**Background**

We are a small robotics workshop that machines and assembles its own products and sells them through dealers to university and industrial laboratories. These customers write their own walking and handling software. They need a battery-powered, full-size bipedal humanoid robot that survives daily experiments and that a dealer can repair.

**Goals**

- 24 driven axes over legs, arms, waist and neck.
- Walk at 1.5 m/s.
- Squat deeply: knees bend at least 120°, ankles pitch at least 35° each way and roll at least 12° each way.
- Lift and carry 2 kg at each hand. The hands need no moving fingers.
- Run for 2 hours at a mean draw of 220 W. The battery is changed without tools.
- A dealer can exchange a joint's drive or a circuit board with hand tools.

**Constraints**

- Height between 1.2 and 1.55 m; width at most 650 mm with the arms hanging, to pass doorways beside an operator.
- Mass at most 50 kg, so that two people can carry it.
- First trials take place on a workshop hoist with a strap 50 mm wide. The lifting point must hold 1.7 kN.
- Drive power is cut by a remote stop and by a stop on the robot. The robot may then go limp.
- No voltage above 60 V DC anywhere, even while braking.
- Dry indoor laboratories, 10 to 35 °C, with knocks against steps and furniture. No lead may hang outside where it can snag.
- 300 robots a year.
- Assembly is by hand at benches. Our deburring drum takes nothing longer than 350 mm.

# The design

**1. What a stride asks of each joint**

I size at the limits: 50 kg plus 2 × 2 kg is 54 kg, or 530 N, on one foot.

| Axis | Worst need, N m | Peak given, N m |
|---|---|---|
| Hip pitch | foot 0.2 m ahead: 530 × 0.2 = 106 | 150 |
| Hip roll | hip 126 mm off centre: 530 × 0.126 = 67 | 150 |
| Knee | deep squat on one leg: 530 × 0.215 = 114 | 150 |
| Ankle pitch | on the toe edge: 530 × 0.138 = 73 | 101 |
| Ankle roll | on the sole's side: 530 × 0.046 = 24 | 62 |
| Hip yaw, waist | twisting a loaded sole: 530 × 0.8 × 0.06 = 25 | 52 |
| Shoulder pitch, roll | straight arm: 2 × 9.81 × 0.53 + about 7.5 for the arm = 18 | 52 |
| Elbow, arm yaw | 2 × 9.81 × 0.34 + about 3 = 10 | 52 |
| Forearm twist, neck | small | 52 |

The knee's lever follows from the ankle's 39° bend. It puts the knee 249 mm ahead of the ankle, and the sole's middle is 34 mm ahead.

**2. Two sizes of drive, not one**

Each axis gets a hollow module with motor, gears, encoders and driver. The large one gives 50 N m rated and 150 peak, the small one 17 and 52. Small modules everywhere fail at hip and knee. Large ones everywhere, at about 1.3 kg each, weigh 31 kg. Six large and eighteen small ones come to about 19 kg.

Two planetary stages with suns of 20 and a ring of 80 teeth give (1 + 80/20)² = 25:1. At 90 % efficiency the large motor must give 150 / 25 / 0.9 = 6.7 N m. A 100:1 gear would need less, but the same rotor would then feel 16 times as heavy at each footfall. The rotor runs outside the stator, which puts the air gap at 74 mm inside an 83 mm body.

**3. Hip torque that tries to tip the waist**

Waist and hip yaw need little torque, but they carry the hips' 150 N m as a tilting moment. On the small module's 40 × 51 mm crossed roller bearing that is 2 × 150 / 0.0455 = 6.6 kN, against a rating of about 2.7 kN. These three axes therefore have a small drive behind the large 50 × 66 mm bearing, in a head bolted to both shell halves. At the waist both hips can push together, and 2 × 300 / 0.058 = 10 kN on that bearing is still to be confirmed with its maker. The wider tube of these drives passes the trunk lead at the waist. It needs suns of 24 teeth, so the ratio drops to 18.8:1 and the stator grows from 16 to 22 mm.

Knee, elbow and shoulder roll are forks, with the output on one cheek and an idler bearing in the other.

**4. Ankles driven from the calf**

Separate drives at the ankle would need a large module for pitch and a small one for roll: 1.9 kg, 363 mm below the knee. I put two small drives 118 and 184 mm below the knee, which cuts their inertia about it to roughly a seventh. Cranks of 32 mm and push rods work a heel lever of 31 mm. Rods moving together give pitch, 2 × 52 × 31/32 = 101 N m in mid range; moving against each other they give roll.

Each rod pulls 52 / 0.032 = 1.6 kN, 20 mm ahead of its bearing's middle. That loads the bearing with 1.63 × (1 + 2 × 20/42.5) = 3.2 kN, so these drives have a 30 × 55 × 10 mm bearing. The joint is a hardened steel cross on needle bearings.

**5. Limbs whose skin is the structure**

A tube skeleton under covers needs both, and leaves less room for modules. Milling each thigh half from a block would start with more than 5 kg of aluminium. I choose investment-cast A356-T6 half shells, 3 mm thick on the legs and 2.5 mm on the arms, with seats milled afterwards. They part on the limb's middle plane, so modules and leads can be laid in.

**6. A plate box for the torso**

Battery, computers and boards are flat-sided, so 6061 plates suit them better than a casting. Two 6 mm side plates are bolted to the edges of a 12 mm waist plate. When both hips push together, each side takes 150 N m on two 6 mm dowels 66 mm apart: 2.3 kN, or 80 MPa in shear.

The hoist handle is 12 × 2 mm tube in hardened 42CrMo4. Its bar stands 50 mm behind its legs, so 1.7 kN bends each leg with 42.5 N m, or 312 MPa. Mild steel would yield.

**7. Power and leads that stay inside**

Thirteen lithium cells in series reach 54.6 V when full. Fourteen would reach 58.8 V and leave almost nothing for braking; a braking chopper cuts in at 57.5 V, and above 58.5 V the drivers stop returning current. The 10 Ah pack holds 46.8 × 10 = 468 Wh against 440 needed.

Leads of loose fine-stranded cores run through the joints in PTFE liners. The 6 mm trunk lead fills 44 % of its 9 mm way. It is held by a grommet in the waist drive's back and a clamp under the neck deck, so the waist's 320° of travel spreads over the rise between them. Remote receiver, stop button, resistor thermostat and motion computer hold the contactor in series.

**8. Surfaces that take the knocks**

The torso covers are 2.5 mm PC-ABS. Toe, heel and fists are rubber.

**Making, at 300 robots a year**

- Limb and hip shells: investment cast, milled and painted. The thighs go through the drum; the shins, over 400 mm long, need some edges broken by hand.
- Module housings, flanges and shafts: turned 7075, with a housing's main seats in one chucking.
- Rear covers: die-cast A380, 24 per robot.
- Frame plates: laser-cut, then milled or drilled.
- Torso covers, helmet, face and shoes: injection moulded. The torso covers' lower edges and belly seam lean 3°, so that the mould shuts without rubbing.
- Air ducts, kneecaps and vent grilles: sintered PA12.
- Bought: motors, gears, bearings, encoder rings, rod ends, battery, computers, camera and fans.

**Assembly and service**

1. Build and calibrate each module alone.
2. Close the pelvis halves over the hip and waist modules.
3. Build the feet, close the shins over knee and ankle drives, then close the thighs.
4. Screw the torso plates together round the power board, ream the waist dowel holes through both plates, and add computers and trunk lead.
5. Fit the covers, battery and head.
6. Hang the legs, then the shoulders and arms; zero the axes on the hoist.

Fuses sit behind the front covers. Modules come out by screws once their shells are open.

**Check against the brief**

- 24 axes: met; six per leg, five per arm, waist and neck.
- 1.5 m/s: to be tested. It asks about 2 rad/s of a standing leg; the hips reach 26.
- Knee 120°: met, 137°. The deepest squat asks 114 / 2 = 57 N m of each knee against 50 rated, so it can't be held for long. Ankle 35° and 12°: met, 39° and 15°. At the corner of that range the rod force rises to an estimated 2.9 kN and the crank to about 300 MPa, to be tested. Repeated, 7075-T6 bears only about 160, so the crank must grow thicker or the controller limit the torque there.
- 2 kg per hand: met for lifting. Held straight and level, the shoulder needs 18 N m against 17 rated, so long holds need a bent elbow. The fists can't grip, so a load is strapped on or pressed between them.
- 2 hours at 220 W: to be tested, with only 28 Wh spare. A pack that has faded by 6 % falls short, so larger cells must be found.
- Battery without tools: met, two squeezed latches.
- Dealer repair: to be tested on the first robots.
- Height: met, 1.39 m. Width: met, about 560 mm over the fists.
- 50 kg: met. The budget is 41 kg; the pieces add up to nearer 45.
- 1.7 kN and a 50 mm strap: met by calculation for tube (312 MPa against about 900) and screws (1.06 kN on each M4, 120 MPa), with 76 mm of straight bar; to be proof-loaded.
- Two stops: met on the robot's side; the hand-held remote, with a mushroom button and a reset key, is bought as a pair with the receiver and packed with each robot, but its make is still to be chosen. There are no brakes, so a stopped robot off the hoist falls, and its 45 kg can hurt whoever walks beside it. So its manual keeps everyone 3 m away while it stands or walks off the hoist, where the remote is the stop to use. Its raised fists are 1.66 m above the floor and it tips over toes 0.14 m ahead of the ankles, so they can land 1.8 m away; the other 1.2 m covers 0.8 s of stumbling on at 1.5 m/s. At a doorway the operator goes through before or after it, not beside it as the brief pictures: that wish is missed, and the buyer has yet to be asked whether this will do.
- 60 V: to be tested. The chopper holds 57.5 V only while braking returns less than 57.5 / 2.2 = 26 A, the most that its resistor draws. Above that, or once some 0.2 s at that current has opened the resistor's 7.5 A fuse, the chopper alone would let the bus pass 60 V. So each driver watches the bus itself: above 58.5 V a comparator on its board turns on the three lower transistors, even if a stop has switched the driver off, and the braking current circles in the motor instead of returning. Whether this acts in time is unproven. Before any release the bus must be measured under the hardest braking, both with a full battery and with a stop pressed midway, which leaves the resistor alone on the bus; so must the current in the shorted motors, which the transistors have to bear.
- No outside leads: met; all run through the joints' bores and inside the shells.
- Indoor use, 10 to 35 °C: to be tested. The motors work near the top of their thermal range, so rated torque needs a heat run.
- Daily experiments and knocks: not shown. The castings' fatigue at peak torque must be worked out, and limbs and covers struck against steps.
- 300 a year and hand assembly: the processes chosen suit both, but the pace isn't shown; bench hours for 300 × 24 = 7200 modules must be worked out. Drum limit: missed by the shins, hence the handwork; whether the workshop accepts it on 1200 halves a year is still open.

Also open: twisting leads are wearing parts of unproven life, which a cycling test must settle. Limbs can strike each other within their ranges, so the controller must keep them apart. The shoulder pitch bearing has almost no static reserve if the roll drive stalls at its peak, and needs inspection after a fall on an arm; before release it needs a stronger bearing, or the roll drive a lower peak.

design.py (build123d, millimetres) builds the pieces and their assembly, and ends with product, the parts list, where each made piece names the folder of its shop programs. Its other words: bodies: what moves as one, the first standing still; joins: how the copies of a body hold; joints: a tree, each at 0 in the pose drawn; loops: pins that close a linkage; couples: gears, screws, belts and cables; cables: drawn only; order: each copy with the way it comes from, and how far; show: about six seconds of the product at work; yearly: how many are made in a year; spec: the ratings, loads, sizes and flows of such a product; drives: what moves each axis; tools: tool points with their payload; balances: it walks, flies, swims or balances; tolerances: datums, sizes and fits that matter, by piece. Part 1 of 5:

FILE: design.py
"""A 1.39 m humanoid with 24 axes: cast aluminium limb shells over two sizes of hollow planetary joint module.

Each link has its own frame: X forward, Y left, Z up when the robot stands, origin on the joint that moves it.
Limb shells part on their XZ plane; a half is drawn on +Y, and side = -1 gives its mirror image.
"""
import math
from bisect import bisect
from collections import defaultdict, namedtuple
from dataclasses import dataclass, replace
from functools import cache
from itertools import accumulate

from build123d import *


# ---- Skeleton
HIP_TILT, HIP_FACE, HIP_REACH = 15, 80, 130  # along the pitch axis, from where the two axes cross
WAIST_Z = 120
YAW_AT, KNEE_AT, ANKLE_AT, SOLE_Z = (17, 0, -86), (-26, 0, -237), (-27, 0, -363), -50
SHOULDER_AT, SHOULDER_TILT = (-27, 129, 215), 3.6
ROLL_OUT, ROLL_DROP = 65.5, 25  # the shoulder's roll axis, from the pitch output
ARM_OUT, ARM_DROP, ELBOW_DROP = 13, 71, 105
TWIST_AT, TWIST_TILT = (14, 0, -155), 12.4
NECK_AT = (-18, 0, 300)
RANGES = {"hip pitch": (-180, 140), "hip roll": (-25, 120), "hip yaw": (-90, 230), "knee": (-20, 137), "ankle pitch": (-39, 41), "ankle roll": (-15, 15),
          "shoulder pitch": (-170, 160), "shoulder roll": (-35, 135), "arm yaw": (-150, 150), "elbow": (-126, 42), "forearm twist": (-150, 150),
          "waist": (-230, 90), "neck": (-35, 35)}  # of the left side, from the upright stance
LEAN = 26
POSE = {"waist": 18, "neck": 0,
        "left hip pitch": -26.5, "left hip roll": 4, "left hip yaw": -12, "left knee": -9, "left ankle pitch": 7.5, "left ankle roll": -5.5,
        "right hip pitch": -25, "right hip roll": -4, "right hip yaw": 62, "right knee": 0, "right ankle pitch": -3, "right ankle roll": -0.4,
        "left shoulder pitch": -22, "left shoulder roll": -5, "left arm yaw": 45, "left elbow": -1, "left forearm twist": -85,
        "right shoulder pitch": -25, "right shoulder roll": -10, "right arm yaw": 1, "right elbow": 10, "right forearm twist": 18}

# ---- Fits and fasteners
PLAY, PRESS, BOND, LEAD, STOCK, SEAM, DRAFT = 0.04, 0.04, 0.06, 0.4, 0.6, 0.5, 0.025
SHUT = math.tan(math.radians(3))  # the lean of a moulding's open edges, along which cavity and core shut on each other
PITCH = {2: 0.4, 2.5: 0.45, 3: 0.5, 4: 0.7, 5: 0.8, 6: 1.0}
CLEAR = {2: 2.4, 2.5: 2.9, 3: 3.4, 4: 4.5, 5: 5.5, 6: 6.6}
HEAD = {2: 3.8, 2.5: 4.5, 3: 5.5, 4: 7, 5: 8.5, 6: 10}  # ISO 4762
KEY = {2: 1.5, 2.5: 2, 3: 2.5, 4: 3, 5: 4, 6: 5}
SCREW_NAMES = {"ISO4762": "Cap", "ISO10642": "Countersunk", "ISO4026": "Set", "TAPPING": "Tapping"}
SUNK = 2.24  # head of ISO 10642, in diameters
DOWEL, DOWEL_L, DOWEL_EASED = 3, 8, 3.1  # a dowel that only clocks a piece has an eased hole
TIGHT, COLLAR_PLAY, SQUEEZE = 0.01, 0.08, 0.08  # bearing seats N7 and m5; a module in its cup; two half shells on a collar or hub
FLOAT = 0.5  # end float of an idler bearing
SHIM, NIP = 0.2, 0.03  # the seats of an output bearing are longer than its rings by a shim, which is picked so much thicker than the measured gap


# ---- Joint modules: z = 0 is the output face, and the module lies below it
@dataclass(frozen=True)
class Module:
    name: str
    collar: float
    body: float
    bore: float
    roller: tuple  # crossed roller bearing: bore, outside, width
    ball: tuple  # rotor bearings
    lip: float
    mount: tuple  # screws into the housing: count, thread, circle
    out: tuple  # screws into the output
    flange: float
    pilot: float
    spigot: float  # of the flange, in the carrier
    band: float  # of the ring gear, ahead of its teeth
    tooth: float  # module of the gears
    sun: int  # teeth of both suns
    faces: tuple  # tooth width of the slow and of the fast stage
    pin: float  # of the planets
    gap: float  # outside of the motor's stator, round which its rotor runs
    stator_bore: float
    stack: float
    wire: float  # of the motor's leads
    tube: tuple
    magnet: tuple  # the output's encoder ring: outside, length
    track: tuple  # the rotor's encoder ring: outside, pole pairs
    rated: float
    peak: float
    speed: float

    roller_z = property(lambda m: m.flange_z - m.roller[2])
    shoulder = property(lambda m: m.lip + 0.5)  # thickness of what backs either ring of the output bearing
    carrier_z = property(lambda m: max(m.roller_z - m.shoulder, m.teeth_z))
    flange_z = property(lambda m: FRONT + LIP * (m is ANKLE) - m.lip)
    teeth_z = property(lambda m: m.roller_z - m.band)
    stage_z = property(lambda m: m.teeth_z - m.faces[0] - 1)
    wall_z = property(lambda m: m.stage_z - m.faces[1] - 2.5)
    front_z = property(lambda m: m.wall_z - 1.5 - m.ball[2])  # the rotor bearings' inner faces
    rear_z = property(lambda m: m.end_z + 1.5 + m.ball[2])
    bell_z = property(lambda m: m.wall_z - WALL_WEB - BELL_GAP)
    drum_z = property(lambda m: m.front_z - 0.5)
    stator_z = property(lambda m: m.bell_z - BELL_T - BELL_GAP - WINDING_H)
    shield_z = property(lambda m: m.stator_z - m.stack)
    rim_z = property(lambda m: m.shield_z - WINDING_H - 0.3)
    end_z = property(lambda m: round(m.rim_z - SHIELD_WEB, 1))
    board_z = property(lambda m: m.end_z - 3)
    lock_z = property(lambda m: m.board_z + 2.3)
    cover_z = property(lambda m: m.board_z - 0.2)
    back_z = property(lambda m: m.board_z - 6)
    hood_z = property(lambda m: m.board_z - BOARD_T - PLUG_H - PLUG_GAP - REAR_WALL)  # the cover is raised over the plugs
    plug_r = property(lambda m: m.body / 2 + 5)
    clamp_x = property(lambda m: m.magnet[0] / 2 + 0.6)
    way = property(lambda m: m.tube[1] - 2 * LINER_T)  # the bore that is left for the lead
    band_bore = property(lambda m: m.bore - 2)  # of the housing, round the ring gear's band
    planet = property(lambda m: (RING - m.sun) // 2)
    stage = property(lambda m: 1 + RING / m.sun)
    ratio = property(lambda m: m.stage ** 2)
    drum = property(lambda m: m.ball[0] + 4)  # the rotor's seat on its shaft
    board = property(lambda m: m.body - 5)
    board_circle = property(lambda m: m.board - 5.5)
    leads = property(lambda m: (m.board - m.wire) / 2 - 6.4)
    hub = property(lambda m: m.flange + 2)
    grip = property(lambda m: 2 * m.out[1] - 3)  # what the output screws clamp of a link
    core = property(lambda m: SMALL if m is YAW else m)  # whose gear wall, end shield and driver it has
    core_z = property(lambda m: m.end_z - m.core.end_z)


FRONT, COLLAR_Z, RADIAL_Z, TUBE_Z, PILOT_H, LIP = -2, -16, -10.5, -4, 2, 3
RING, PLANETS = 80, 4  # both stages run in one ring of so many teeth; the planets' pins stand midway between the output screws
BOARD_T, PHASES, THERMISTOR = 1.2, (105, 180, 255), 143
PLUG_L, PLUG_W, PLUG_H, PLUG_GAP = 11, 14, 6, 0.3  # a mated plug of 2 + 2 poles in a row, and the room round it
LINER_T, LINER_LIP, CLAMP_L, CLAMP_W, CORE_D, CORE_H, CORE_BEND, COVER_HOLE = 0.2, 0.8, 3, 10, 2, 3.8, 6.5, 9  # the lead's cores lie side by side in the clamp, so high over the board
LINER_PAST = 2.5  # the liner reaches so far past the tube, into the flange's bell mouth
ARM_LEAD, LEG_LEAD, TRUNK_LEAD = 4, 4.6, 6  # 2 x 1.3 mm2 and a CAN pair; 2 x 2 mm2 and a pair; 4 x 2 mm2 and three pairs
WINDING_H, DRUM_W, BUSH_L, REAR_WALL = 2, 8, 4, 1.5
AIR_GAP, BELL_T, BELL_FLOOR, BELL_GAP = 0.25, 0.8, 1.5, 0.4  # the rotor is a steel bell, with its magnets inside its skirt
WALL_WEB, WALL_RIM, SHIELD_WEB, SHIELD_HUB, SHIELD_RIM = 1.2, 3.2, 1.4, 2.5, 7
PAD_T, PAD_ROOM, PAD_ARC = 1, 1.8, 190  # the transistors stand 1 high, and press 0.2 into the thermal pad
SEAL_CORD, SEAL_GROOVE, SEAL_GAP, NOSE_Z = 1.5, (-2.8, -0.8), 0.3, -0.5  # the O-ring of the output flange runs in the housing's nose
SMALL = Module("Small", collar=62, body=57, bore=54, roller=(40, 51, 5), ball=(15, 24, 5), lip=1.5, mount=(6, 3, 57), out=(8, 4, 33), flange=44, pilot=25, spigot=18,
               band=4, tooth=0.6, sun=20, faces=(5.5, 3), pin=5, gap=48, stator_bore=31, stack=16, wire=2.2, tube=(8, 7.4), magnet=(12, 3.5), track=(33, 14), rated=17, peak=52, speed=2005)
LARGE = Module("Large", collar=84, body=83, bore=80, roller=(50, 66, 8), ball=(17, 26, 5), lip=2, mount=(8, 4, 73), out=(8, 5, 41), flange=56, pilot=30, spigot=23,
               band=2.5, tooth=0.9, sun=20, faces=(8, 4.5), pin=7, gap=74, stator_bore=54, stack=20, wire=3, tube=(10, 9), magnet=(14, 3.5), track=(46, 21), rated=50, peak=150, speed=1490)
# Waist and hip yaw carry the hips' torque as a tilting moment: a drive of the small size behind the large bearing, in a head that is bolted down.
# Its tube is wide enough for the trunk lead, so its suns are larger, and a longer motor makes up for the lower ratio
YAW = replace(SMALL, name="Yaw", collar=LARGE.collar, roller=LARGE.roller, lip=LARGE.lip, mount=(8, 4, 75), out=LARGE.out, flange=LARGE.flange, pilot=LARGE.pilot,
              band=LARGE.band, sun=24, stack=22, tube=(LARGE.tube[0], 9.4), magnet=(SMALL.magnet[0], 5))
YAW_PILOT, YAW_PILOT_Z, YAW_THREAD = 64, -20, 11.2
# An ankle's rod overhangs the output, so its drive of the small size has a heavier, sealed bearing. This sits behind a lip in the drive's plate, and the crank is bolted straight to the carrier
ANKLE = replace(SMALL, name="Ankle", collar=66, roller=(30, 55, 10), lip=2, mount=(6, 3, 60.5), out=(8, 4, 24), pilot=16, band=1.5)
ANKLE_SHOULDERS, ANKLE_COLLAR_Z = (36, 49), -17  # the diameters to which the bearing's inner and outer ring are backed; the back of the housing's collar
# What holds the ring gears: four radial pins through the small one's band, four axial pins and four screws in the large one, lugs in the yaw module, a flange in the ankle's
RING_PINS, RING_PIN_Z, RING_CIRCLE, RING_SUNK = {SMALL: (2.5, 8), LARGE: (4, 12)}, -10.6, 72, 0.4
RING_TAP_Z = LARGE.carrier_z - 0.5  # the large ring's threads run on past its rim, clear of the screws' tips
RADIAL_PIN_FIT = 0.02  # the radial pins' holes are reamed so much under size: only their grip keeps them in
LUGS, LUG_W, LUG_T, LUG_CIRCLE = 6, 4, 2.5, 56.6
COUPLER_L, COUPLER_W, COUPLER_H, YOKE_COUPLER_Z, FORK_COUPLER_AT, SPLITTER_AT = 16, 9, 7, -40, (-8, 8, -46), (16, -58)
HUB_D, HUB_BORE, HUB_H, HUB_SCREW_Z = 56, 42, 15, 10

# ---- Forked joints: y of the output face, half the tongue, half the whole, cap diameter, idler bearing
Fork = namedtuple("Fork", "module face tongue half cap idler")
KNEE = Fork(LARGE, 34, 20.5, 52, 68, (20, 32, 7))
ELBOW = Fork(SMALL, 29.5, 19, 44, 52, (15, 24, 5))
SHOULDER = Fork(SMALL, 31, 33, 49, 52, (15, 24, 5))
KNEE_CHEEK = [(50.5, 21.5), (50, 34), (46, 44), (36.5, 52)]  # radius, y
ELBOW_CHEEK = [(36.6, 20), (36.3, 32), (33.5, 39.5), (28, 44)]
SHOULDER_CHEEK = [(34, 34), (33.6, 40), (31.8, 45.5), (28, 49)]
KNEE_R, ELBOW_R, SHOULDER_R, HIP_R = 46.5, 36, 38, 49
CAP_T, CAP_CIRCLE, PANEL_T = 1.5, 43, 2

# ---- Limb shells: depth below the link's origin, back, front, half width, fullness
WALL, ARM_WALL, COVER_WALL = 3, 2.5, 2.5
COVE = 1.5  # the radius in the corners where two moulded walls meet
THIGH = [(1, -55, 55, 54, 2.5), (40, -58, 56, 55, 2.5), (90, -58, 52, 51, 2.6), (140, -56, 44, 43, 2.8), (168, -55, 38, 42, 3), (196, -58, 33, 49, 2.3), (232, -60, 24, 47, 2.1)]
SHIN = [(52, -20, 48, 31, 3), (66, -30, 48, 40, 3.2), (88, -50, 47, 46, 3.9), (120, -67, 45, 48, 3.9), (150, -68, 42, 48, 3.6), (185, -66, 37, 47, 3.5),
        (215, -63, 30, 45, 3.4), (245, -64, 22, 41.5, 3.2), (275, -68, 17, 38, 3.2), (310, -71, 14, 36, 3.2), (345, -68, 10, 37, 3.2), (380, -60, 6, 37, 3.2)]
FORK = [(4, -32, 32, 43, 3), (24, -30, 37, 45, 2.8), (46, -25, 45, 44, 2.5), (70.5, -23, 49, 39, 2.3)]
UPPER_ARM = [(0.5, -39, 39, 36, 2.3), (30, -39, 39, 37, 2.4), (55, -37, 36, 39, 2.5), (75, -36, 35, 42, 2.4), (102, -34, 34, 41, 2.4)]
FOREARM = [(54, -19, 21, 18, 2.6), (72, -25, 27, 26, 2.4), (98, -35, 38, 34, 2.3), (122, -32, 46, 37, 2.3), (145, -24, 48, 36, 2.3), (166, -19, 50, 35, 2.3)]
WRIST = [(0.5, -34, 34, 33, 2.4), (25, -32, 32, 30, 2.6), (65, -27, 27, 23, 3.2), (104, -23, 23, 18, 4)]
SHOULDER_STUB = [(-64, -19, 69, 43, 2), (-57, -13, 63, 37, 2), (-46, -14, 58, 33, 2.1), (-28, -24, 50, 31, 2.4), (-4, -30, 38, 30, 3)]  # x, bottom, top
PELVIS = [(-STOCK, -60, 60, -78, 72, 2.8), (25, -58, 58, -74, 62, 2.7), (50, -54, 54, -68, 42, 2.3), (70, -50, 50, -67, 33, 2), (94, -48, 48, -66, 27, 2)]  # y, x, z
WAIST_D, CALF_PANEL = 84, [(-50, -140), (-10, -225), (-20, -312), (-50, -300)]
SHIN_FLUTE, CALF_CREASE = [(38, -71), (38, -84), (-4, -79), (-4, -69)], [(16, -89), (17, -106), (-7, -106), (-46, -128), (-32, -87)]
ANKLE_SLOT, THIGH_FLUTE = [(-51, -316), (-42, -316), (-38, -344), (-47, -344)], [(14, -179), (14, -189), (-24, -181), (-24, -171)]
KNEE_BROW, THIGH_STRIP, RECESS = [(30, -164), (38, -192), (38, -203), (24, -203)], (4, -124, -72), 1.2  # the strip: width, z from and to
CALF_SCOOP = [(-42, -183), (-45, -168), (-45, -135), (-52, -104), (-60, -88), (-80, -88), (-80, -183)]
YOKE = [(-85.5, -38, 72, 54, 2.5), (-58, -37, 72, 51, 2.8), (-30, -20, 70, 43, 3.4), (-8, 0, 69, 40, 4), (42, 2, 68, 39, 4)]  # z, back, front
YOKE_RIM, YOKE_EAR, YOKE_CABLE, YOKE_PANEL = -64, 50, 66, (54, 47, 65)  # panel: width, drop, x of its seat
YOKE_HAUNCH, YOKE_COVE = 13, 3  # the floor grows to this thickness from the yaw axis to the ear, and meets it in a radius
HIP_BACK, HIP_JOINT, HIP_RING, HIP_FRONT = -50, -37, 36, 49

# Screws and dowels through the parting, as x, z
THIGH_SCREWS, THIGH_DOWELS = [(43, -32), (37, -106), (22, -182), (-45, -32), (-37, -132)], [(47, -70), (-51, -76)]
SHIN_SCREWS, SHIN_DOWELS = [(35, -68), (31, -122), (-14, -70), (10, -240), (-12, -292)], [(10, -272), (-61, -160)]
FORK_SCREWS, FORK_DOWELS, FORK_KEY_X, FORK_KEY_BOSS = [(35.5, -47), (-16, -48)], [(41.5, -52), (-19.5, -58)], 47, (18.5, 13, 4)  # the boss: foot, top, height
UPPER_ARM_SCREWS, UPPER_ARM_DOWELS = [(33.5, -26), (-33.5, -26)], [(33.5, -37), (-33.5, -37)]
BARREL_SCREWS, BARREL_DOWELS = [(-40, 46), (-40, -8)], [(-24, 40)]
TANG_DOWELS, TANG_SCREWS = ([(x, z) for x in (-9.5, 10.5)] for z in (-66, -79))
TANG_TIES = [(x, -58.5) for x in (-7, 8)]  # beside the cable way, where the tang's root is bent least
TANG_HALF, TANG_PAD, TANG_DOWEL, TANG_SCREW_SEAT = 10, 13, (5, 28), 21
WRIST_SCREWS, WRIST_TIES, WRIST_DOWELS = [(-7.5, -94), (7.5, -94)], [(0, -50)], [(0, -70)]
PELVIS_SCREWS = [(35.5, 82), (46, 30), (42, -50)]  # each half has these, and their threads at -x
HIP_ACCENTS, HIP_ACCENT_ANGLE = (-22, -6, 10, 26), 50
HIP_CAP_SCREWS = [(-17, 42.2), (-17, -42.2)]  # y, z

# ---- Ankle linkage
ANKLE_DRIVES = [(-11, -118), (-3, -184)]  # x, z in the shin
ANKLE_FACES, CRANK, CRANK_BALL, HEEL_LEVER, FOOT_BALL = (18.5, 22), 32, 14, 31, 19
CRANK_TIP, CRANK_BOSS, CRANK_RELIEF = 8, 11, 1.2  # radius of the arm's end; round the stud's boss the face is lowered, to clear the rod end
ANKLE_PLUGS = (-60, 120)  # where the upper and the lower drive's plugs look
PLATE_EARS, PLATE_R, EAR_R, ANKLE_PLATE_T, EAR_RIB = [(25, 29), (20, -32), (-46, -9)], 34, 5.5, 10, 5
SLEEVE = (4.2, 6, 6)  # hollow dowels round the screws of the two front ears: bore, outside, length
PRONG_Y, JOURNAL, CUP_D, CUP_L, CROSS_D = 26, 10, 14, 10, 26
JOURNAL_FIT, CUP_FIT, CUP_FIT_STEEL = 0.005, 0.025, 0.015  # under size: h6, R6 in light alloy and N6 in steel, as HK1010 asks
ANKLE_COVER, ANKLE_COVER_CIRCLE = 25, 19
EYE_REACH, ROD_D, ROD_THREAD, BALL_D, BALL_NECK = 26, 7, 12, 12, 6
ROD_SET, HEEL_SHAFT, HEEL_SHAFT_L = 5, 6, 49.5  # thread left open for the lock nut; the shaft under both rod ends
THRUST_WASHER, END_WASHER = (10.1, 18, 1), (3.2, 9, 0.8)

# ---- Foot: levels of z, and half the outline as x, y
SOLE_T, SOLE_R, FOOT_T = 5, 8, 6
KEEL_W, KEEL_Z, KEEL_R = 10, -18, 5  # the rib between the lugs, under the ankle cross
INSTEP = [(66, 12), (110, 13)]
SOLE = [(-70, 21), (-55, 38), (10, 37), (48, 46), (104, 46), (138, 27)]
SHOE = [(-45, [(-63, 18), (-52, 33), (20, 36), (50, 37), (96, 35), (126, 18)]), (-18, [(-61, 17), (-50, 31), (20, 33), (50, 34), (92, 31), (118, 16)]),
        (6, [(-20, 10), (-14, 19), (20, 21), (44, 21), (58, 19), (64, 14)]), (20, [(0, 8), (4, 15), (20, 17), (34, 17), (42, 15), (45, 12)]),
        (46, [(10, 6), (13, 12), (20, 13), (27, 13), (32, 12), (34, 10)])]
TOE = [(-45, [(40, 40), (52, 49), (106, 49), (142, 29)]), (-31, [(41, 39), (53, 48), (104, 47), (137, 27)]), (-19, [(50, 36), (58, 41), (98, 39), (126, 22)])]
HEEL = [(-45, [(-74, 23), (-57, 41), (-14, 41), (-6, 38)]), (-30, [(-73, 22), (-57, 40), (-24, 39), (-18, 36)]), (-12, [(-68, 19), (-54, 35), (-44, 35), (-40, 33)])]

# ---- Fist: z in the wrist's frame, half width, back, front
FIST = [(-105, 30, -19, 16), (-113, 40, -21, 19), (-124, 41, -23, 23), (-129, 38, -23, 25), (-147, 38, -24, 33), (-152, 34, -24, 35), (-182, 31, -18, 16), (-187, 36, -16, 28), (-198, 35, -8, 28)]
CORE_W, CORE_T, CORE_TOP, CORE_END = 25, 12, -84, -170

# ---- Torso: z, half width, front
TORSO = [(-12, 56, 62, -68), (8, 68, 79, -88), (65, 92, 89, -108), (110, 103, 89, -116), (160, 115, 78, -118), (212, 122, 62, -112), (243, 121, 42, -98), (264, 108, 12, -76), (284, 62, -8, -58)]
BREAST = [(129.5, 38, 84), (131.5, 52, 92), (140, 86, 94), (158, 110, 95), (180, 114, 94), (204, 115, 82), (224, 110, 56), (238, 98, 26)]  # z, half width, front
RING_R, RING_Y = 47, 126
BELLY_SEAM = [(0, 133.5), (37, 132), (64.5, 75), (150, 59)]  # y, z on the parting, from where it leans in
HEM_RISE = 1.2  # the lower edge lies so much higher in the middle than at the flanks
NECK_LINE = [(20, 233), (40, 247), (71, 300)]
DISPLAY_D, DISPLAY_X, DISPLAY_Z, DISPLAY_RIM = 54, 88, 175, 96
MICROPHONES, MICROPHONE_Z = (-36, 0, 36), 213
ACCENT, ACCENT_X, ACCENT_T = [(24, 82), (37, 110), (31, 120)], 87, 5
VENT_AT, VENT, BACK_VENTS = (87, 238), (44, 15), range(196, 224, 9)
COLLAR = [(229, -74, 45, 48, 2.2), (256, -72, 33, 55, 2.1), (282, -63, 24, 54, 2), (298, -58, 20, 42, 2), (316, -54, 18, 36, 2)]
FRAME_Y, PLATE_T, BASE_T, DECK_Z = 46, 6, 12, 250
SIDE_PLATE = [(-50, -2), (30, -2), (56, 28), (56, 48), (68, 60), (68, 160), (54, 195), (54, 211), (12, 250), (-82, 250), (-100, 218), (-100, 95), (-78, 45), (-78, 24)]
SHELL_SCREWS = {"chest": [(68, 152), (54, 203)], "belly": [(56, 39), (68, 80)], "back": [(-100, 206), (-78, 33)]}
SHELF_X, SHELF_Z, BULKHEAD_X, BULKHEAD_Z = (-74, 2), (28, 164), 14, (46, 166)
BASE_X, BASE_SCREWS, SHELF_SCREWS, BULKHEAD_SCREWS, DECK_SCREWS = (-50, 30), (-31, -17, -3, 11), (-52, -20), (70, 144), (-72, 4)
BASE_DOWELS, BASE_DOWEL = (-43, 23), (6, 20)  # they carry the hips' torque from the waist plate into the side plates
COMPUTER_AT, COMPUTER_HOLES, COMPUTER_H, GROOVES, GROOVE = (-36, 99), (60, 108), 20, 13, (4, 2.5, 9)  # a heat sink's grooves: pitch, width, depth
FAN_AT, FAN, FAN_T, FAN_HOLES = (COMPUTER_AT[0], 116), 50, 10, 40
DUCT_T, DUCT_GAP, SHROUD_Z, INLET_Y, INLET_H, INLETS = 1.5, 0.8, 62, (64, 86), 5, range(94, 135, 8)
SOCKET_Z, SOCKET_SCREWS, SPEAKER_AT, CABLE_HOLES, MOUNT_R, MOUNT_T = 151, (15, -17), (37, 192), [(52, 61), (32, 164)], 37, 5
BATTERY, RAIL_X, RAIL_Z, RAIL_T = ((-116, 4), 43, (34, 163)), (-63, -9), (44, 153), 2.5  # the rails lie between the tips of the computers' screws
LATCH_Z, LATCH_ROOT, LATCH_T, LATCH_ROOM, LATCH_CATCH = (102, 122), -24, 3.5, 7.5, 2
SIDE_WINDOW, RESISTOR_AT, RESISTOR_HOLES, RECEIVER_AT, RECEIVER_HOLES = (72, 92), (49, 138), (18, 20), (50, 156), (-23, 23)
TRUNK_CLAMP_AT, TRUNK_CLAMP = (15, 18), (10, 8, 11)  # x, y under the neck deck; width, length, height
BOARD_AT, BOARD_DROP, POWER_BOARD, POWER_HOLES, STANDOFF, BUS_BOARD = 92, 12, (84, 112), 74, 8, (50, 40)  # the power board's middle lies so far below that of its screws
CONTACTOR_AT, CONTACTOR = (-27, 17), (27, 27, 25)
CONTACTOR_PINS = [(x, y, 2.7) for x in (1, 8) for y in (9, -5)]  # x, y, hole
# Each rail has a plug that fits no other: its width, its supply pins and their diameter, the number of its signal pins, its rating
Plug = namedtuple("Plug", "width pins pin signals rating")
PLUGS = {"Battery plug": Plug(16, (-3.6, 3.6), 4.5, 0, "60 V 60 A"), "Trunk plug": Plug(20, (7.5, 2.5, -7.5, -2.5), 2.7, 6, "60 V 2 x 30 A"), "Limb plug": Plug(10, (-2.5, 2.5), 2.7, 2, "60 V 30 A"),
         "Motion plug": Plug(18, (-3, 3), 1.4, 12, "12 V 5 A"), "Vision plug": Plug(8, (-2, 2), 1.4, 0, "12 V 5 A"), "Signal plug": Plug(9, (), 0, 4, "60 V 2 A"),
         "Stop plug": Plug(13, (), 0, 10, "60 V 2 A"), "Brake plug": Plug(12, (-3, 3), 2.7, 2, "60 V 30 A")}
POWER_PLUGS = {"battery": ("Battery plug", -10, 49), "left arm": ("Limb plug", 26, 49), "right arm": ("Limb plug", 4, 49), "neck": ("Limb plug", 15, 49), "stop": ("Stop plug", -25.5, 49),
               "brake": ("Brake plug", 22, 7), "legs": ("Trunk plug", 0, -20), "left": ("Motion plug", 22, -20), "right": ("Vision plug", -22, -20)}  # y, z
BUS_PLUGS = {"trunk": ("Trunk plug", 0, -13), "left": ("Limb plug", 17, -13), "right": ("Limb plug", -17, -13), "waist": ("Limb plug", 17, 2), "inertial unit": ("Signal plug", -18, 2)}
HANDLE_D, HANDLE_WALL, HANDLE_R, HANDLE = 12, 2, 20, [(-86, 168), (-86, 248), (-136, 283)]
HANDLE_SCREWS, MOUNT_SCREWS = [178, 222], [(u, v) for u in (-36, 36) for v in (-28, 28)]
EYE_Y, EYE_Z, EYE_POST, EYE_WELL, BUTTON_X, BUTTON_D, SERVICE_Y = 84, 255, 21, [(-14, 8), (0, 9), (14, 8)], -85, 12, 23

# ---- Head: z, back, front, half width, fullness
SKULL = [(-12, -4, 78, 28, 2.1), (15, -26, 86, 47, 2.3), (45, -52, 89, 58, 2.5), (75, -64, 90, 65, 2.6), (105, -68, 89, 68, 2.6), (196, -68, 85, 67, 2.5)]
CROWN, FACE_BACK = 78, 15
FACE_SEAM = [(24, 210), (16, 144), (16, 136), (38, 118), (47, 92), (50, 50), (54, -20)]  # x, z
JAW_LINE = [(-100, 61), (-52, 47), (44, 7), (100, -12)]
EAR_AT, EAR_D, EAR_Y, EAR_CAP_T, HELMET_PORT = (8, 91), 48, 59, 3, (-26, 148)
VISOR_Z, VISOR, BROW_Z, BROW = 70, (72, 18), 152, (66, 6)
TEMPLES = [[(38, 150), (41, 150), (31, 180), (25, 180)], [(49, 122), (52, 122), (51, 158), (46, 158)]]  # flutes in the face plate, as y, z
CHEEK_SEAM = [(34, 73), (70, 103), (70, 105), (34, 75)]  # from the visor to the helmet, as y, z
CROWN_FLUTE, EAR_RIM, CREASE = [(-50, 152), (24, 153), (24, 161), (-50, 157)], 3.5, 0.8  # x, z
HEAD_PLATE_Z, HEAD_PLATE_T, NECK_CIRCLE, EAR_SCREWS, CAMERA_X, CAMERA_SCREWS = 79, 3, 49, 11, 64, 12
FACE_TAB_X, FACE_SCREWS = 76, (12, 93)  # y, z


# ---- Sculpted bodies
def section(x, y0, y1, z0, z1, n, mid, slope, side):
    """The outline across X at x: y0 to y1 wide at height mid, z0 to z1 high. n: 2 an ellipse, 3 full, 6 nearly square; (above, below) if they differ. Both halves lean in from mid by slope, the draft."""
    y, half, edges = (y0 + y1) / 2, (y1 - y0) / 2, []
    for high, power in zip((z1 - mid, z0 - mid), n if isinstance(n, tuple) else (n, n)):
        if abs(high) < 1e-6:
            edges.append(Edge.make_line((x, y1, mid), (x, y0, mid)))
            continue
        lean = min(slope * abs(high), 0.6 * half)
        turns = [k * math.pi / 400 for k in range(401)]
        rise = [abs(math.sin(t)) ** (2 / power) if 0 < k < 400 else 0 for k, t in enumerate(turns)]
        fine = [Vector(x, y + (half - lean * r) * math.copysign(abs(math.cos(t)) ** (2 / power), math.cos(t)), mid + high * r) for t, r in zip(turns, rise)]
        run = [0, *accumulate((b - a).length for a, b in zip(fine, fine[1:]))]
        spots = [(bisect(run, s := run[-1] * k / 12) - 1, s) for k in range(1, 12)]
        points = [fine[0], *(fine[i] + (fine[i + 1] - fine[i]) * ((s - run[i]) / (run[i + 1] - run[i])) for i, s in spots), fine[-1]]
        ways = [Vector(0, -lean, way * high).normalized() * (run[-1] / 12) for way in (1, -1)]
        edges.append(Edge.make_spline(points, ways, parameters=list(range(13)), scale=False))
    return Wire([edges[side < 0], Edge.make_line((x, y0, mid), (x, y1, mid))] if side else edges)


def rounded(s, depth, how):
    """Rows that close the end s over depth: a "dome", a barrel about "y" or "z" (which narrows at its tip, for draft), or "flat" with an edge of that radius."""
    x, y0, y1, z0, z1, n, mid = s
    y, out = (y0 + y1) / 2, []
    for f in (0.12, 0.2, 0.3, 0.4, 0.5, 0.6, 0.7, 0.8, 0.87, 0.93, 0.97, 0.99, 1):
        fy, fz = {"dome": (f, f), "y": (1, f), "z": (f, 1 - (1 - f) ** 4 * 1.3), "flat": (1, 1)}[how]
        edge = abs(depth) * (1 - f) * (how == "flat")
        out.append((x + depth * (1 - math.sqrt(1 - f * f)), y + (y0 - y) * fy + edge, y + (y1 - y) * fy - edge, mid + (z0 - mid) * fz + edge, mid + (z1 - mid) * fz - edge, n, mid))
    return out


def even(rows):
    """Rows at even steps, on curves that pass through the given ones and never overshoot them: a loft through uneven sections bulges."""
    flat = [(*r[:5], *(r[5] if isinstance(r[5], tuple) else (r[5], r[5])), r[6]) for r in rows]
    steps = [math.hypot(b[0] - a[0], max(abs(v - u) for u, v in zip(a[1:5], b[1:5]))) for a, b in zip(flat, flat[1:])]
    rates = [[(v - u) / h for u, v in zip(a, b)] for a, b, h in zip(flat, flat[1:], steps)]
    slopes = [rates[0], *([2 * p * q / (p + q) if p * q > 0 else 0 for p, q in zip(a, b)] for a, b in zip(rates, rates[1:])), rates[-1]]
    out, count = [], min(max(round(sum(steps) / 15), 20), 40)
    for i in range(count):
        s, k = i * sum(steps) / (count - 1), 0
        while k < len(steps) - 1 and s > steps[k]:
            s, k = s - steps[k], k + 1
        t, h = s / steps[k], steps[k]
        r = [(1 + 2 * t) * (1 - t) ** 2 * a + t * (1 - t) ** 2 * h * p + t * t * (3 - 2 * t) * b + t * t * (t - 1) * h * q for a, b, p, q in zip(flat[k], flat[k + 1], slopes[k], slopes[k + 1])]
        out.append((*r[:5], (r[5], r[6]), r[7]))
    return out


def laid(rows, wall, start, end, past):
    rows = [(*r[:5], r[5] if len(r) > 5 else 2.5, r[6] if len(r) > 6 else (r[3] + r[4]) / 2) for r in rows]
    if wall:
        slope = lambda k, i: (rows[min(k + 1, len(rows) - 1)][i] - rows[max(k - 1, 0)][i]) / (rows[min(k + 1, len(rows) - 1)][0] - rows[max(k - 1, 0)][0])
        rows = [(r[0], *(r[i] + wall * math.hypot(1, slope(k, i)) * (1 if i % 2 else -1) for i in range(1, 5)), *r[5:]) for k, r in enumerate(rows)]
    for way, how in ((1, start), (-1, end)):
        first, rest = (rows[0], rows[1:]) if way > 0 else (rows[-1], rows[-2::-1])
        first = (first[0] + way * (wall if how else -past * bool(wall)), *first[1:])
        rows = ((rounded(first, way * max(how[0] - wall, 1), how[1]) if how else [first]) + rest)[::way]
    return even(rows)


def body(rows, wall=0.0, start=None, end=None, side=0, past=1.0, draft=1.5, at=Plane.XY):
    """A smooth solid along X through rows (x, y0, y1, z0, z1, n, mid); n and mid may be left off; mid = z0 (a flat bottom) is for solid bodies with square or dome ends only.
    start, end: (depth, "dome", "y", "z" or "flat") closes that end inside the first or last x, round or with an edge radius, and the next row lies further in than depth; None cuts it square and leaves it open.
    With wall: the room inside, which runs past an open end. side: 1 or -1 gives only what lies above or below mid; a room then reaches 1 past it, so that a half shell is the one less the other. at: where X, Y and Z lie."""
    rows = [(*r[:6], r[6] - side * bool(wall)) for r in laid(rows, wall, start, end, past)]
    near = [(rows[max(k - 1, 0)], rows[min(k + 1, len(rows) - 1)]) for k in range(len(rows))]
    steep = [min(math.hypot(1, max(abs(b[1] - a[1]), abs(b[2] - a[2])) / (b[0] - a[0])), 4) for a, b in near]
    return Solid.make_loft([at * section(*r, math.tan(math.radians(draft)) * s, side) for r, s in zip(rows, steep)])


DOWN = Plane((0, 0, 0), (0, 0, -1), (0, 1, 0))
UP = Plane((0, 0, 0), (0, 0, 1), (0, 1, 0))
OUTWARD = Plane((0, 0, 0), (1, 0, 0), (0, 1, 0))
FAR = 200


def limb(rows, wall=0.0, at=DOWN, **ends):
    """The +Y half of a limb with stock on its parting, or with a wall, the room in it."""
    return body([(x, -front, -back, -half, half, n, -STOCK) for x, back, front, half, n in rows], wall, side=1, draft=0, at=at, **ends)


def upright(rows, wall=0.0, **more):
    """A whole body along Z, from rows of z, back, front, half width, fullness."""
    return body([(z, back, front, -half, half, n, 0) for z, back, front, half, n in rows], wall, at=UP, **more)


# ---- Plain bodies
def block(x, y, z):
    return Solid.make_box(x[1] - x[0], y[1] - y[0], z[1] - z[0], Plane((x[0], y[0], z[0])))


def rod(d, start, end, d_end=None):
    way = Vector(end) - Vector(start)
    plane = Plane(start, z_dir=way)
    return Solid.make_cone(d / 2, d_end / 2, way.length, plane) if d_end else Solid.make_cylinder(d / 2, way.length, plane)


def outline(points, radius=0):
    """A polygon on XY with rounded corners."""
    face = Face(Wire.make_polygon([(*p, 0) for p in points]))
    return face.fillet_2d(radius, face.vertices()) if radius else face


def both_sides(half):
    return [*half, *((x, -y) for x, y in reversed(half) if y)]


def slab(points, y0, y1, radius=0):
    """An outline in x, z, from y0 to y1."""
    return Solid.extrude(Plane.XZ.offset(-y0) * outline(points, radius), (0, y1 - y0, 0))


def recess(shell, points, depth, radius):
    """What an outline in x, z takes out of the flank of a half shell."""
    return slab(points, 20, FAR, radius).cut(Pos(0, -depth, 0) * shell)


def turned(profile):
    """A profile in radius, z, revolved about Z."""
    return Solid.revolve(Plane.XZ * outline(profile), 360, Axis.Z)


def sleeve(bore, d, z0, z1):
    return [(bore / 2, z0), (d / 2, z0), (d / 2, z1), (bore / 2, z1)]


def post(x, z, d, toward):
    """A boss on the parting that runs into the wall on the side toward +X or -X."""
    with BuildPart() as part:
        with BuildSketch(Plane.XZ.offset(5)), Locations((x + math.copysign(15, toward), z)):
            SlotCenterToCenter(30, d)
        extrude(amount=-FAR)
    return part.part


def facing(point, way, x_dir=None):
    """A place whose Z points along way."""
    return Plane(point, x_dir or ((0, 0, -1) if abs(way[0]) > 0.9 else (1, 0, 0)), way).location


def outer(x, y, z, side=1, x_dir=None):
    """A place on a half shell that looks away from the parting."""
    return facing((x, side * y, z), (0, side, 0), x_dir)


def inner(x, y, z, side=1):
    return facing((x, side * y, z), (0, -side, 0))


def circle_of(count, d, start=0):
    return [Rot(0, 0, start + 360 * k / count) * Pos(d / 2, 0, 0) for k in range(count)]


def lift(z):
    return Pos(0, 0, z)


FLIP = Rot(180, 0, 0)

# ---- Machined features. Each starts at its place and goes down its Z; the pieces are cut by these lists, and so are their programs
Cut = namedtuple("Cut", "kind at d depth more", defaults=(0, 0, 0))


def tap_drill_depth(cut):
    return cut.depth + 3 * PITCH[cut.d]


def cutter(cut):
    """What a feature takes away. face: all above it; seat: a flat-bottomed round; recess: the same, with its edge broken; bore: a recess to a fit; groove: a seat round an island of diameter more; stub: the same, round a journal;
    slot: a seat drawn out along X by more; trough: a slot with a bevelled wall; hole and ream: drilled, with the point; tap: threaded to depth; sunk: a countersunk hole for a screw of d."""
    r, low, point = cut.d / 2, -cut.depth, math.tan(math.radians(20))
    if cut.kind == "face":
        return cut.at * block((-3 * FAR, 3 * FAR), (-3 * FAR, 3 * FAR), (0, cut.depth))
    if cut.kind in ("slot", "trough"):
        with BuildPart() as slot:
            with BuildSketch() as plan, Locations((cut.more / 2, 0)):
                SlotCenterToCenter(cut.more, cut.d)
            extrude(amount=low)
            if cut.kind == "trough":
                extrude(lift(low + LEAD / 2) * plan.sketch, cut.depth - LEAD / 2, taper=-45)
        return cut.at * slot.part
    if cut.kind == "seat":
        profile = sleeve(0, cut.d, low, 0)
    elif cut.kind == "groove":
        profile = sleeve(cut.more, cut.d, low, 0)
    elif cut.kind in ("recess", "bore"):
        profile = [(0, low), (r, low), (r, -LEAD), (r + LEAD + 0.1, 0.1), (0, 0.1)]
    elif cut.kind == "stub":
        profile = [(cut.more / 2, low), (r, low), (r, 0.1), (cut.more / 2 - LEAD - 0.1, 0.1), (cut.more / 2, -LEAD)]
    elif cut.kind == "tap":
        core, deep = r - PITCH[cut.d] / 2, -tap_drill_depth(cut)
        profile = [(0, deep - core * point), (core, deep), (core, low), (r, low), (r, 0.1), (0, 0.1)]
    elif cut.kind == "sunk":
        clear, rim = CLEAR[cut.d] / 2, SUNK * r
        profile = [(0, low - clear * point), (clear, low), (clear, clear - rim), (rim + 0.1, 0.1), (0, 0.1)]
    else:
        profile = [(0, low - r * point), (r, low), (r, 0.1), (0, 0.1)]
    return cut.at * turned(profile)


# A casting or moulding: its skin, the rooms that the core leaves in it, and those that a slide does
Form = namedtuple("Form", "skin rooms slides", defaults=((), ()))


def hollowed(form):
    with BuildPart() as part:
        add(form.skin)
        for room in (*form.rooms, *form.slides):
            add(room, mode=Mode.SUBTRACT)
    return part.part


def machined(blank, cuts):
    with BuildPart() as part:
        add(blank)
        add([cutter(cut) for cut in cuts], mode=Mode.SUBTRACT)
    return part.part


def handed(shape, side):
    return shape if side > 0 else shape.mirror(Plane.XZ)


def mount_places(m):
    return circle_of(m.mount[0], m.mount[2], 0 if m is SMALL else 180 / m.mount[0])


def output_places(m):
    return circle_of(m.out[0], m.out[2], 180 / m.out[0])


def dowel_place(m):
    return Pos(-m.out[2] / 2, 0, 0)


def lip_cuts(m, at, depth):
    """Seat and screw holes for the housing of a module whose output face is at."""
    top = at * lift(FRONT + LIP)
    return [Cut("seat", at * lift(FRONT - depth) * FLIP, m.collar, depth), Cut("seat", top * lift(1), m.hub + 2, LIP + 2), *(Cut("sunk", top * p, m.mount[1], LIP) for p in mount_places(m))]


def output_cuts(m, at, way, stock=1, dowel=DOWEL_L - 2):
    """On the side that meets a module's output at: its face, pilot, dowel hole, screw holes, and a way for the cable of that depth."""
    under = at * FLIP
    return [Cut("seat", under * lift(stock), m.hub + 1, stock), Cut("bore", under, m.pilot, PILOT_H + 0.3), Cut("seat", under, m.pilot - 7, way),
            Cut("ream", at * dowel_place(m) * FLIP, DOWEL_EASED, dowel), *(Cut("hole", at * p * FLIP, CLEAR[m.out[1]], m.grip + 0.5) for p in output_places(m))]


def counterbores(m, at, top):
    return [Cut("seat", at * p * lift(top), HEAD[m.out[1]] + 1, top - m.grip) for p in output_places(m)]


def radial_place(at, d, z, side):
    """Head of the screw that goes through a half shell into a collar or hub of diameter d."""
    return at * outer(0, d / 2 + 3.5, z, side)


def radial_cuts(place):
    return [Cut("seat", place * lift(24), 10.2, 24), Cut("sunk", place, 4, 4.5)]


def saddle_cuts(at, side):
    """Half the seat of a small module that lies in the parting."""
    return [Cut("bore", at * lift(-SEAM), SMALL.collar - COLLAR_PLAY - SQUEEZE, -SEAM - COLLAR_Z), *radial_cuts(radial_place(at, SMALL.collar, RADIAL_Z, side))]


def head_places(side):
    return [p for p in mount_places(YAW) if side * p.position.Y > 0]


def head_bosses(at):
    """Bosses under a yaw module's head, each tied to the wall on +Y."""
    with BuildPart() as bosses:
        with BuildSketch(Plane.XY.offset(COLLAR_Z)), Locations([(p.position.X, p.position.Y + 15) for p in head_places(1)]):
            SlotCenterToCenter(30, 11.5, 90)
        extrude(amount=-YAW_THREAD - 8)
    return [at * boss for boss in bosses.solids()]

def head_cuts(at, side):
    """Half the face, pilot and threads that a yaw module's head is bolted to."""
    face = at * lift(COLLAR_Z)
    return [Cut("seat", at, YAW.collar + 3, -COLLAR_Z), Cut("bore", face, YAW_PILOT, COLLAR_Z - YAW_PILOT_Z + 0.5), *(Cut("tap", face * p, YAW.mount[1], YAW_THREAD) for p in head_places(side))]


def hub_cuts(at, side):
    """Half the seat of a hub that stands on an output at."""
    return [Cut("bore", at * lift(SEAM) * FLIP, HUB_D - PLAY - SQUEEZE, HUB_H - SEAM), *radial_cuts(radial_place(at, HUB_D, HUB_SCREW_Z, side))]


def parting_cuts(side, heads, screws, dowels, d, seat):
    """The parting face with its dowel holes, and the screws' counterbores (heads) or their threads."""
    cuts = [Cut("face", inner(0, 0, 0, side), 0, 1), *(Cut("ream", inner(x, 0, z, side), size, DOWEL_L / 2 + 1.5) for (x, z), size in zip(dowels, (DOWEL, DOWEL if heads else DOWEL_EASED)))]
    for x, z in screws:
        if heads:
            cuts += [Cut("seat", outer(x, 56, z, side), HEAD[d] + 1, 56 - seat), Cut("hole", inner(x, 0, z, side), CLEAR[d], seat + 0.5)]
        else:
            cuts.append(Cut("tap", inner(x, 0, z, side), d, 2 * d + 1.2))
    return cuts


# ---- Joint modules
def nose_profile(m, top):
    """The lip over the output bearing, from the outer ring to the foot of the nose, whose bore the O-ring runs in."""
    lip, land = m.roller[1] / 2 - m.lip, m.flange / 2 + SEAL_GAP
    return [(lip, m.flange_z), (lip, m.flange_z + 0.4), (land, m.flange_z + 0.4), (land, NOSE_Z - 0.5), (land + 0.3, NOSE_Z), (land + 1.5, NOSE_Z), (land + 1.5, top)]


def housing_profile(m):
    """The bore narrows in steps: end shield, gear wall and ring gear, the ring gear's band. The yaw and ankle housings take their bearing and gears from the front."""
    collar, seat, bore, band, end = (m.collar - COLLAR_PLAY) / 2, (m.roller[1] - TIGHT) / 2, m.bore / 2, m.band_bore / 2, m.board_z + 0.2
    rear = [(m.body / 2, end), (bore + 0.5 + LEAD, end), (bore + 0.5, end + LEAD), (bore + 0.5, m.rim_z), (bore, m.rim_z)]
    if m is ANKLE:
        return [(bore + LEAD, m.teeth_z), (collar, m.teeth_z), (collar, ANKLE_COLLAR_Z), (m.body / 2, ANKLE_COLLAR_Z), *rear, (bore, m.teeth_z - LEAD)]
    if m is YAW:
        pilot, rim, rim_z, floor = (YAW_PILOT - COLLAR_PLAY) / 2, m.roller[0] / 2 + m.lip + 0.5, m.carrier_z - 0.5, m.roller_z - SHIM
        return [(seat + LEAD, m.flange_z), (collar, m.flange_z), (collar, COLLAR_Z), (pilot, COLLAR_Z), (pilot, YAW_PILOT_Z + LEAD), (pilot - LEAD, YAW_PILOT_Z), (m.body / 2, YAW_PILOT_Z), *rear,
                (bore, rim_z - 0.5), (rim, rim_z), (rim, m.roller_z - 0.5), (seat - m.shoulder, m.roller_z - 0.5), (seat - m.shoulder, floor), (seat, floor), (seat, m.flange_z - LEAD)]
    return [(collar - LEAD, FRONT), (collar, FRONT - LEAD), (collar, COLLAR_Z), (m.body / 2, COLLAR_Z), *rear,
            (bore, m.teeth_z - 0.8), (band, m.teeth_z + 0.2), (band, m.roller_z + 0.3), (seat + 0.3, m.roller_z + 0.3), (seat, m.roller_z + 0.6), (seat, m.flange_z), *nose_profile(m, FRONT)]


def bearing_cap_profile():
    r, top = YAW.collar / 2 + 1, YAW.flange_z + LIP
    return [(r, top), (r, YAW.flange_z), *nose_profile(YAW, top)]


def bearing_cap_cuts():
    return [Cut("sunk", p * lift(YAW.flange_z + LIP), YAW.mount[1], LIP + 0.5) for p in mount_places(YAW)]


def make_yaw_bearing_cap():
    return machined(turned(bearing_cap_profile()), bearing_cap_cuts())


def flank_places(m, z):
    return [outer(0, m.body / 2, z, side) for side in (1, -1)]


def ring_pin_places(m):
    """The outer ends of the pins that hold the ring gear."""
    if m is SMALL:
        return [Rot(0, 0, 45 + 90 * k) * outer(0, m.collar / 2 - 0.1, RING_PIN_Z) for k in range(4)]
    return [p * lift(FRONT - RING_SUNK) for p in circle_of(4, RING_CIRCLE)]


def ring_screw_places():
    return [p * lift(FRONT - RING_SUNK) for p in circle_of(4, RING_CIRCLE, 45)]


def lug_slots(z, width):
    """From z down to where the yaw ring gear's lugs seat; each runs inward from its round end."""
    return [Cut("slot", p * lift(z) * Rot(0, 0, 180), width, z - YAW.carrier_z + 0.5 + LUG_T, LUG_W + 1) for p in circle_of(LUGS, LUG_CIRCLE)]


def housing_cuts(m):
    cuts = [Cut("hole", p, 2.1, 2) for p in flank_places(m, m.lock_z)]
    if m is ANKLE:
        return [*(Cut("tap", p * lift(m.teeth_z), m.mount[1], m.teeth_z - ANKLE_COLLAR_Z + 1) for p in mount_places(m)), *cuts]
    if m is YAW:
        return [*(Cut("hole", p * lift(m.flange_z), CLEAR[m.mount[1]], m.flange_z - COLLAR_Z + 0.5) for p in mount_places(m)), *lug_slots(m.roller_z, LUG_W), *cuts]
    d, length = RING_PINS[m]
    cuts += [Cut("ream", p * lift(RING_SUNK), d - RADIAL_PIN_FIT * (m is SMALL), length + RING_SUNK) for p in ring_pin_places(m)]
    if m is SMALL:
        cuts += [Cut("tap", outer(0, m.collar / 2, RADIAL_Z, side), 4, 6.6) for side in (1, -1)]
    else:
        cuts += [cut for p in ring_screw_places() for cut in (Cut("seat", p * lift(RING_SUNK), 8, RING_SUNK), Cut("sunk", p, 3, FRONT - m.roller_z))]
    return [*(Cut("tap", p * lift(FRONT), m.mount[1], 2 * m.mount[1] + 0.2) for p in mount_places(m)), *cuts]


def flange_profile(m):
    """It nips the bearing's inner ring and seats on the carrier, which takes the rest of the screws' pull; its bell mouth covers the end of the cable tube."""
    pilot, r, spigot, tube, top = (m.pilot - PLAY) / 2, m.flange / 2, (m.spigot + PRESS) / 2, (m.tube[0] + BOND) / 2, TUBE_Z
    throat = (m.tube[1] + 0.1) / 2
    return [(spigot - 1.5, PILOT_H), (pilot - LEAD, PILOT_H), (pilot, PILOT_H - LEAD), (pilot, 0), (r, 0), (r, m.flange_z), (spigot, m.flange_z),
            (spigot, m.roller_z + LEAD), (spigot - LEAD, m.roller_z), (tube + LEAD, m.roller_z), (tube, m.roller_z + LEAD), (tube, top), (throat, top), (throat, top + 1)]


def seal_groove(m):
    """Root diameter and both flanks."""
    return m.flange - 2, *SEAL_GROOVE


def turned_flange(m):
    root, low, high = seal_groove(m)
    return turned(flange_profile(m)).cut(turned(sleeve(root, m.hub, low, high)))


def make_output_seal(m):
    with BuildPart() as part:
        Torus((seal_groove(m)[0] + SEAL_CORD) / 2, SEAL_CORD / 2)
    return part.part


def flange_cuts(m):
    return [Cut("ream", dowel_place(m), DOWEL, 6), *(Cut("hole", p, CLEAR[m.out[1]], 5) for p in output_places(m))]


def wall_profile(m):
    r, seat, top, end = (m.bore - PLAY) / 2, (m.ball[1] - TIGHT) / 2, m.wall_z, m.front_z
    return [(seat - 1.5, top), (r - LEAD, top), (r, top - LEAD), (r, top - WALL_RIM), (seat + 1.5, top - WALL_RIM),
            (seat + 1.5, end), (seat + LEAD, end), (seat, end + LEAD), (seat, top - 1.5), (seat - 1.5, top - 1.5)]


def shield_profile(m):
    """Its hub carries the stator, and leads the stator's heat to the housing."""
    r, seat, hub, top = (m.bore + 1 - PLAY) / 2, (m.ball[1] + PLAY) / 2, (m.stator_bore - BOND) / 2, m.drum_z - BELL_FLOOR - 0.5
    room = m.stator_bore / 2 - SHIELD_HUB
    return [(room, top), (hub - LEAD, top), (hub, top - LEAD), (hub, m.shield_z), (hub + 1, m.shield_z), (hub + 1, m.rim_z), (r - 0.2, m.rim_z), (r, m.rim_z - 0.2), (r, m.board_z + 0.7),
            (r - 0.7, m.board_z), (r - SHIELD_RIM, m.board_z), (r - SHIELD_RIM, m.end_z), (seat - 1.5, m.end_z), (seat - 1.5, m.end_z + 1), (seat, m.end_z + 1), (seat, m.rear_z - LEAD),
            (seat + LEAD, m.rear_z), (room, m.rear_z)]


def board_places(m):
    return circle_of(3, m.board_circle, 60)


def lead_places(m):
    """The three phases, then the thermistor's pair."""
    return [Rot(0, 0, angle) * Pos(m.leads, 0, m.end_z) * FLIP for angle in (*PHASES, THERMISTOR)]


def wall_cuts(m):
    return [Cut("groove", lift(m.wall_z - WALL_RIM) * FLIP, m.bore - 3, WALL_RIM - WALL_WEB, m.ball[1] + 3)]


def shield_cuts(m):
    return [*(Cut("tap", p * lift(m.board_z) * FLIP, 2, m.rim_z - m.board_z + 1) for p in board_places(m)), *(Cut("hole", p, 3.4, SHIELD_WEB + 0.5) for p in lead_places(m)),
            *(Cut("tap", p * lift((m.bore + 1 - m.body) / 2), 2, 4.7) for p in flank_places(m, m.lock_z))]


def shaft_profile(m):
    """The rotor is bonded onto its drum, against a collar."""
    journal, drum, bore = (m.ball[0] + TIGHT) / 2, (m.drum - BOND) / 2, m.tube[0] / 2 + 1
    top, front, rear, high, low = m.wall_z - 0.5, m.front_z, m.rear_z, m.drum_z, m.drum_z - DRUM_W
    return [(bore, top - LEAD), (bore + LEAD, top), (journal - LEAD, top), (journal, top - LEAD), (journal, front), (journal + 1.2, front), (journal + 1.2, high), (drum - LEAD, high), (drum, high - LEAD),
            (drum, low), (drum + 1, low), (drum + 1, low - 1), (journal + 1.2, low - 1), (journal + 1.2, rear), (journal, rear), (journal, m.end_z + LEAD), (journal - LEAD, m.end_z),
            (bore + LEAD, m.end_z), (bore, m.end_z + LEAD)]


def make_housing(m):
    return machined(turned(housing_profile(m)), housing_cuts(m))


def make_output_flange(m):
    return machined(turned_flange(m), flange_cuts(m))


def make_end_shield(m):
    return machined(turned(shield_profile(m)), shield_cuts(m))


def revolved(profile):
    with BuildPart() as part:
        with BuildSketch(Plane.XZ):
            Polygon(*profile, align=None)
        revolve(axis=Axis.Z)
    return part.part


def make_gear_wall(m):
    return machined(turned(wall_profile(m)), wall_cuts(m))


def make_rotor_shaft(m):
    return revolved(shaft_profile(m))


def tube_ends(m):
    return m.end_z - 0.4 - m.magnet[1], TUBE_Z


def make_cable_tube(m):
    return revolved(sleeve(m.tube[1], m.tube[0], *tube_ends(m)))


def make_tube_bush(m):
    """It steadies the cable tube beside its encoder ring, and shuts the grease off from the board."""
    return revolved(sleeve(m.tube[0] + 0.1, m.tube[0] + 2 + PRESS, 0, BUSH_L))


def make_tube_liner(m):
    """The lead slides in it from end to end; its rounded lip covers the tube's rear edge, and the cores or the grommet shut it in from behind."""
    (end, top), bore, r, lip = tube_ends(m), m.way / 2, m.tube[1] / 2 + PRESS, m.tube[0] / 2 + 1
    with BuildPart() as part:
        with BuildSketch(Plane.XZ) as profile:
            Polygon((bore, top + LINER_PAST), (bore, end - LINER_LIP), (lip, end - LINER_LIP), (lip, end), (r, end), (r, top + LINER_PAST), align=None)
            fillet(profile.vertices().group_by(Axis.Y)[0], LINER_LIP - 0.1)
        revolve(axis=Axis.Z)
    return part.part


def make_lead_clamp():
    """The cover presses it 0.2 onto the cores, so that no twist reaches their crimps."""
    with BuildPart() as part:
        with BuildSketch(Plane.YZ):
            Rectangle(CLAMP_W, PLUG_H + PLUG_GAP + 0.2, align=(Align.CENTER, Align.MIN))
            with Locations((0, CORE_H)):
                SlotOverall(CLAMP_W - 3, CORE_D - 0.2, mode=Mode.SUBTRACT)
        extrude(amount=CLAMP_L)
    return part.part


def make_lead_grommet():
    """It grips a lead that leaves through the rear cover, and keeps it off the metal."""
    bore, waist, r = TRUNK_LEAD / 2 - 0.1, COVER_HOLE / 2, COVER_HOLE / 2 + 1.5
    return revolved([(bore, -1.2), (r, -1.2), (r, 0), (waist, 0), (waist, REAR_WALL), (r, REAR_WALL), (waist, REAR_WALL + 1.2), (bore, REAR_WALL + 1.2)])


def make_trunk_clamp():
    """It holds the trunk lead at the top of its loop, so that the waist's twist spreads over all that lies below."""
    width, length, height = TRUNK_CLAMP
    with BuildPart() as part:
        with BuildSketch(Plane.XZ):
            Rectangle(width, height, align=(Align.CENTER, Align.MAX))
            with Locations((0, -height / 2)):
                Circle(TRUNK_LEAD / 2 - 0.1, mode=Mode.SUBTRACT)
        extrude(amount=length / 2, both=True)
    return part.part


def plug_lane(m, z, top, wall=0.0):
    """From the module's axis out past its rim, with draft."""
    with BuildPart() as lane:
        with BuildSketch(Plane.XY.offset(z)), Locations((m.plug_r / 2, 0)):
            SlotCenterToCenter(m.plug_r, PLUG_W + 2 * (PLUG_GAP + wall))
        extrude(amount=top - z, taper=-3)
    return lane.part


def make_rear_cover(m):
    return hollowed(cover_form(m))
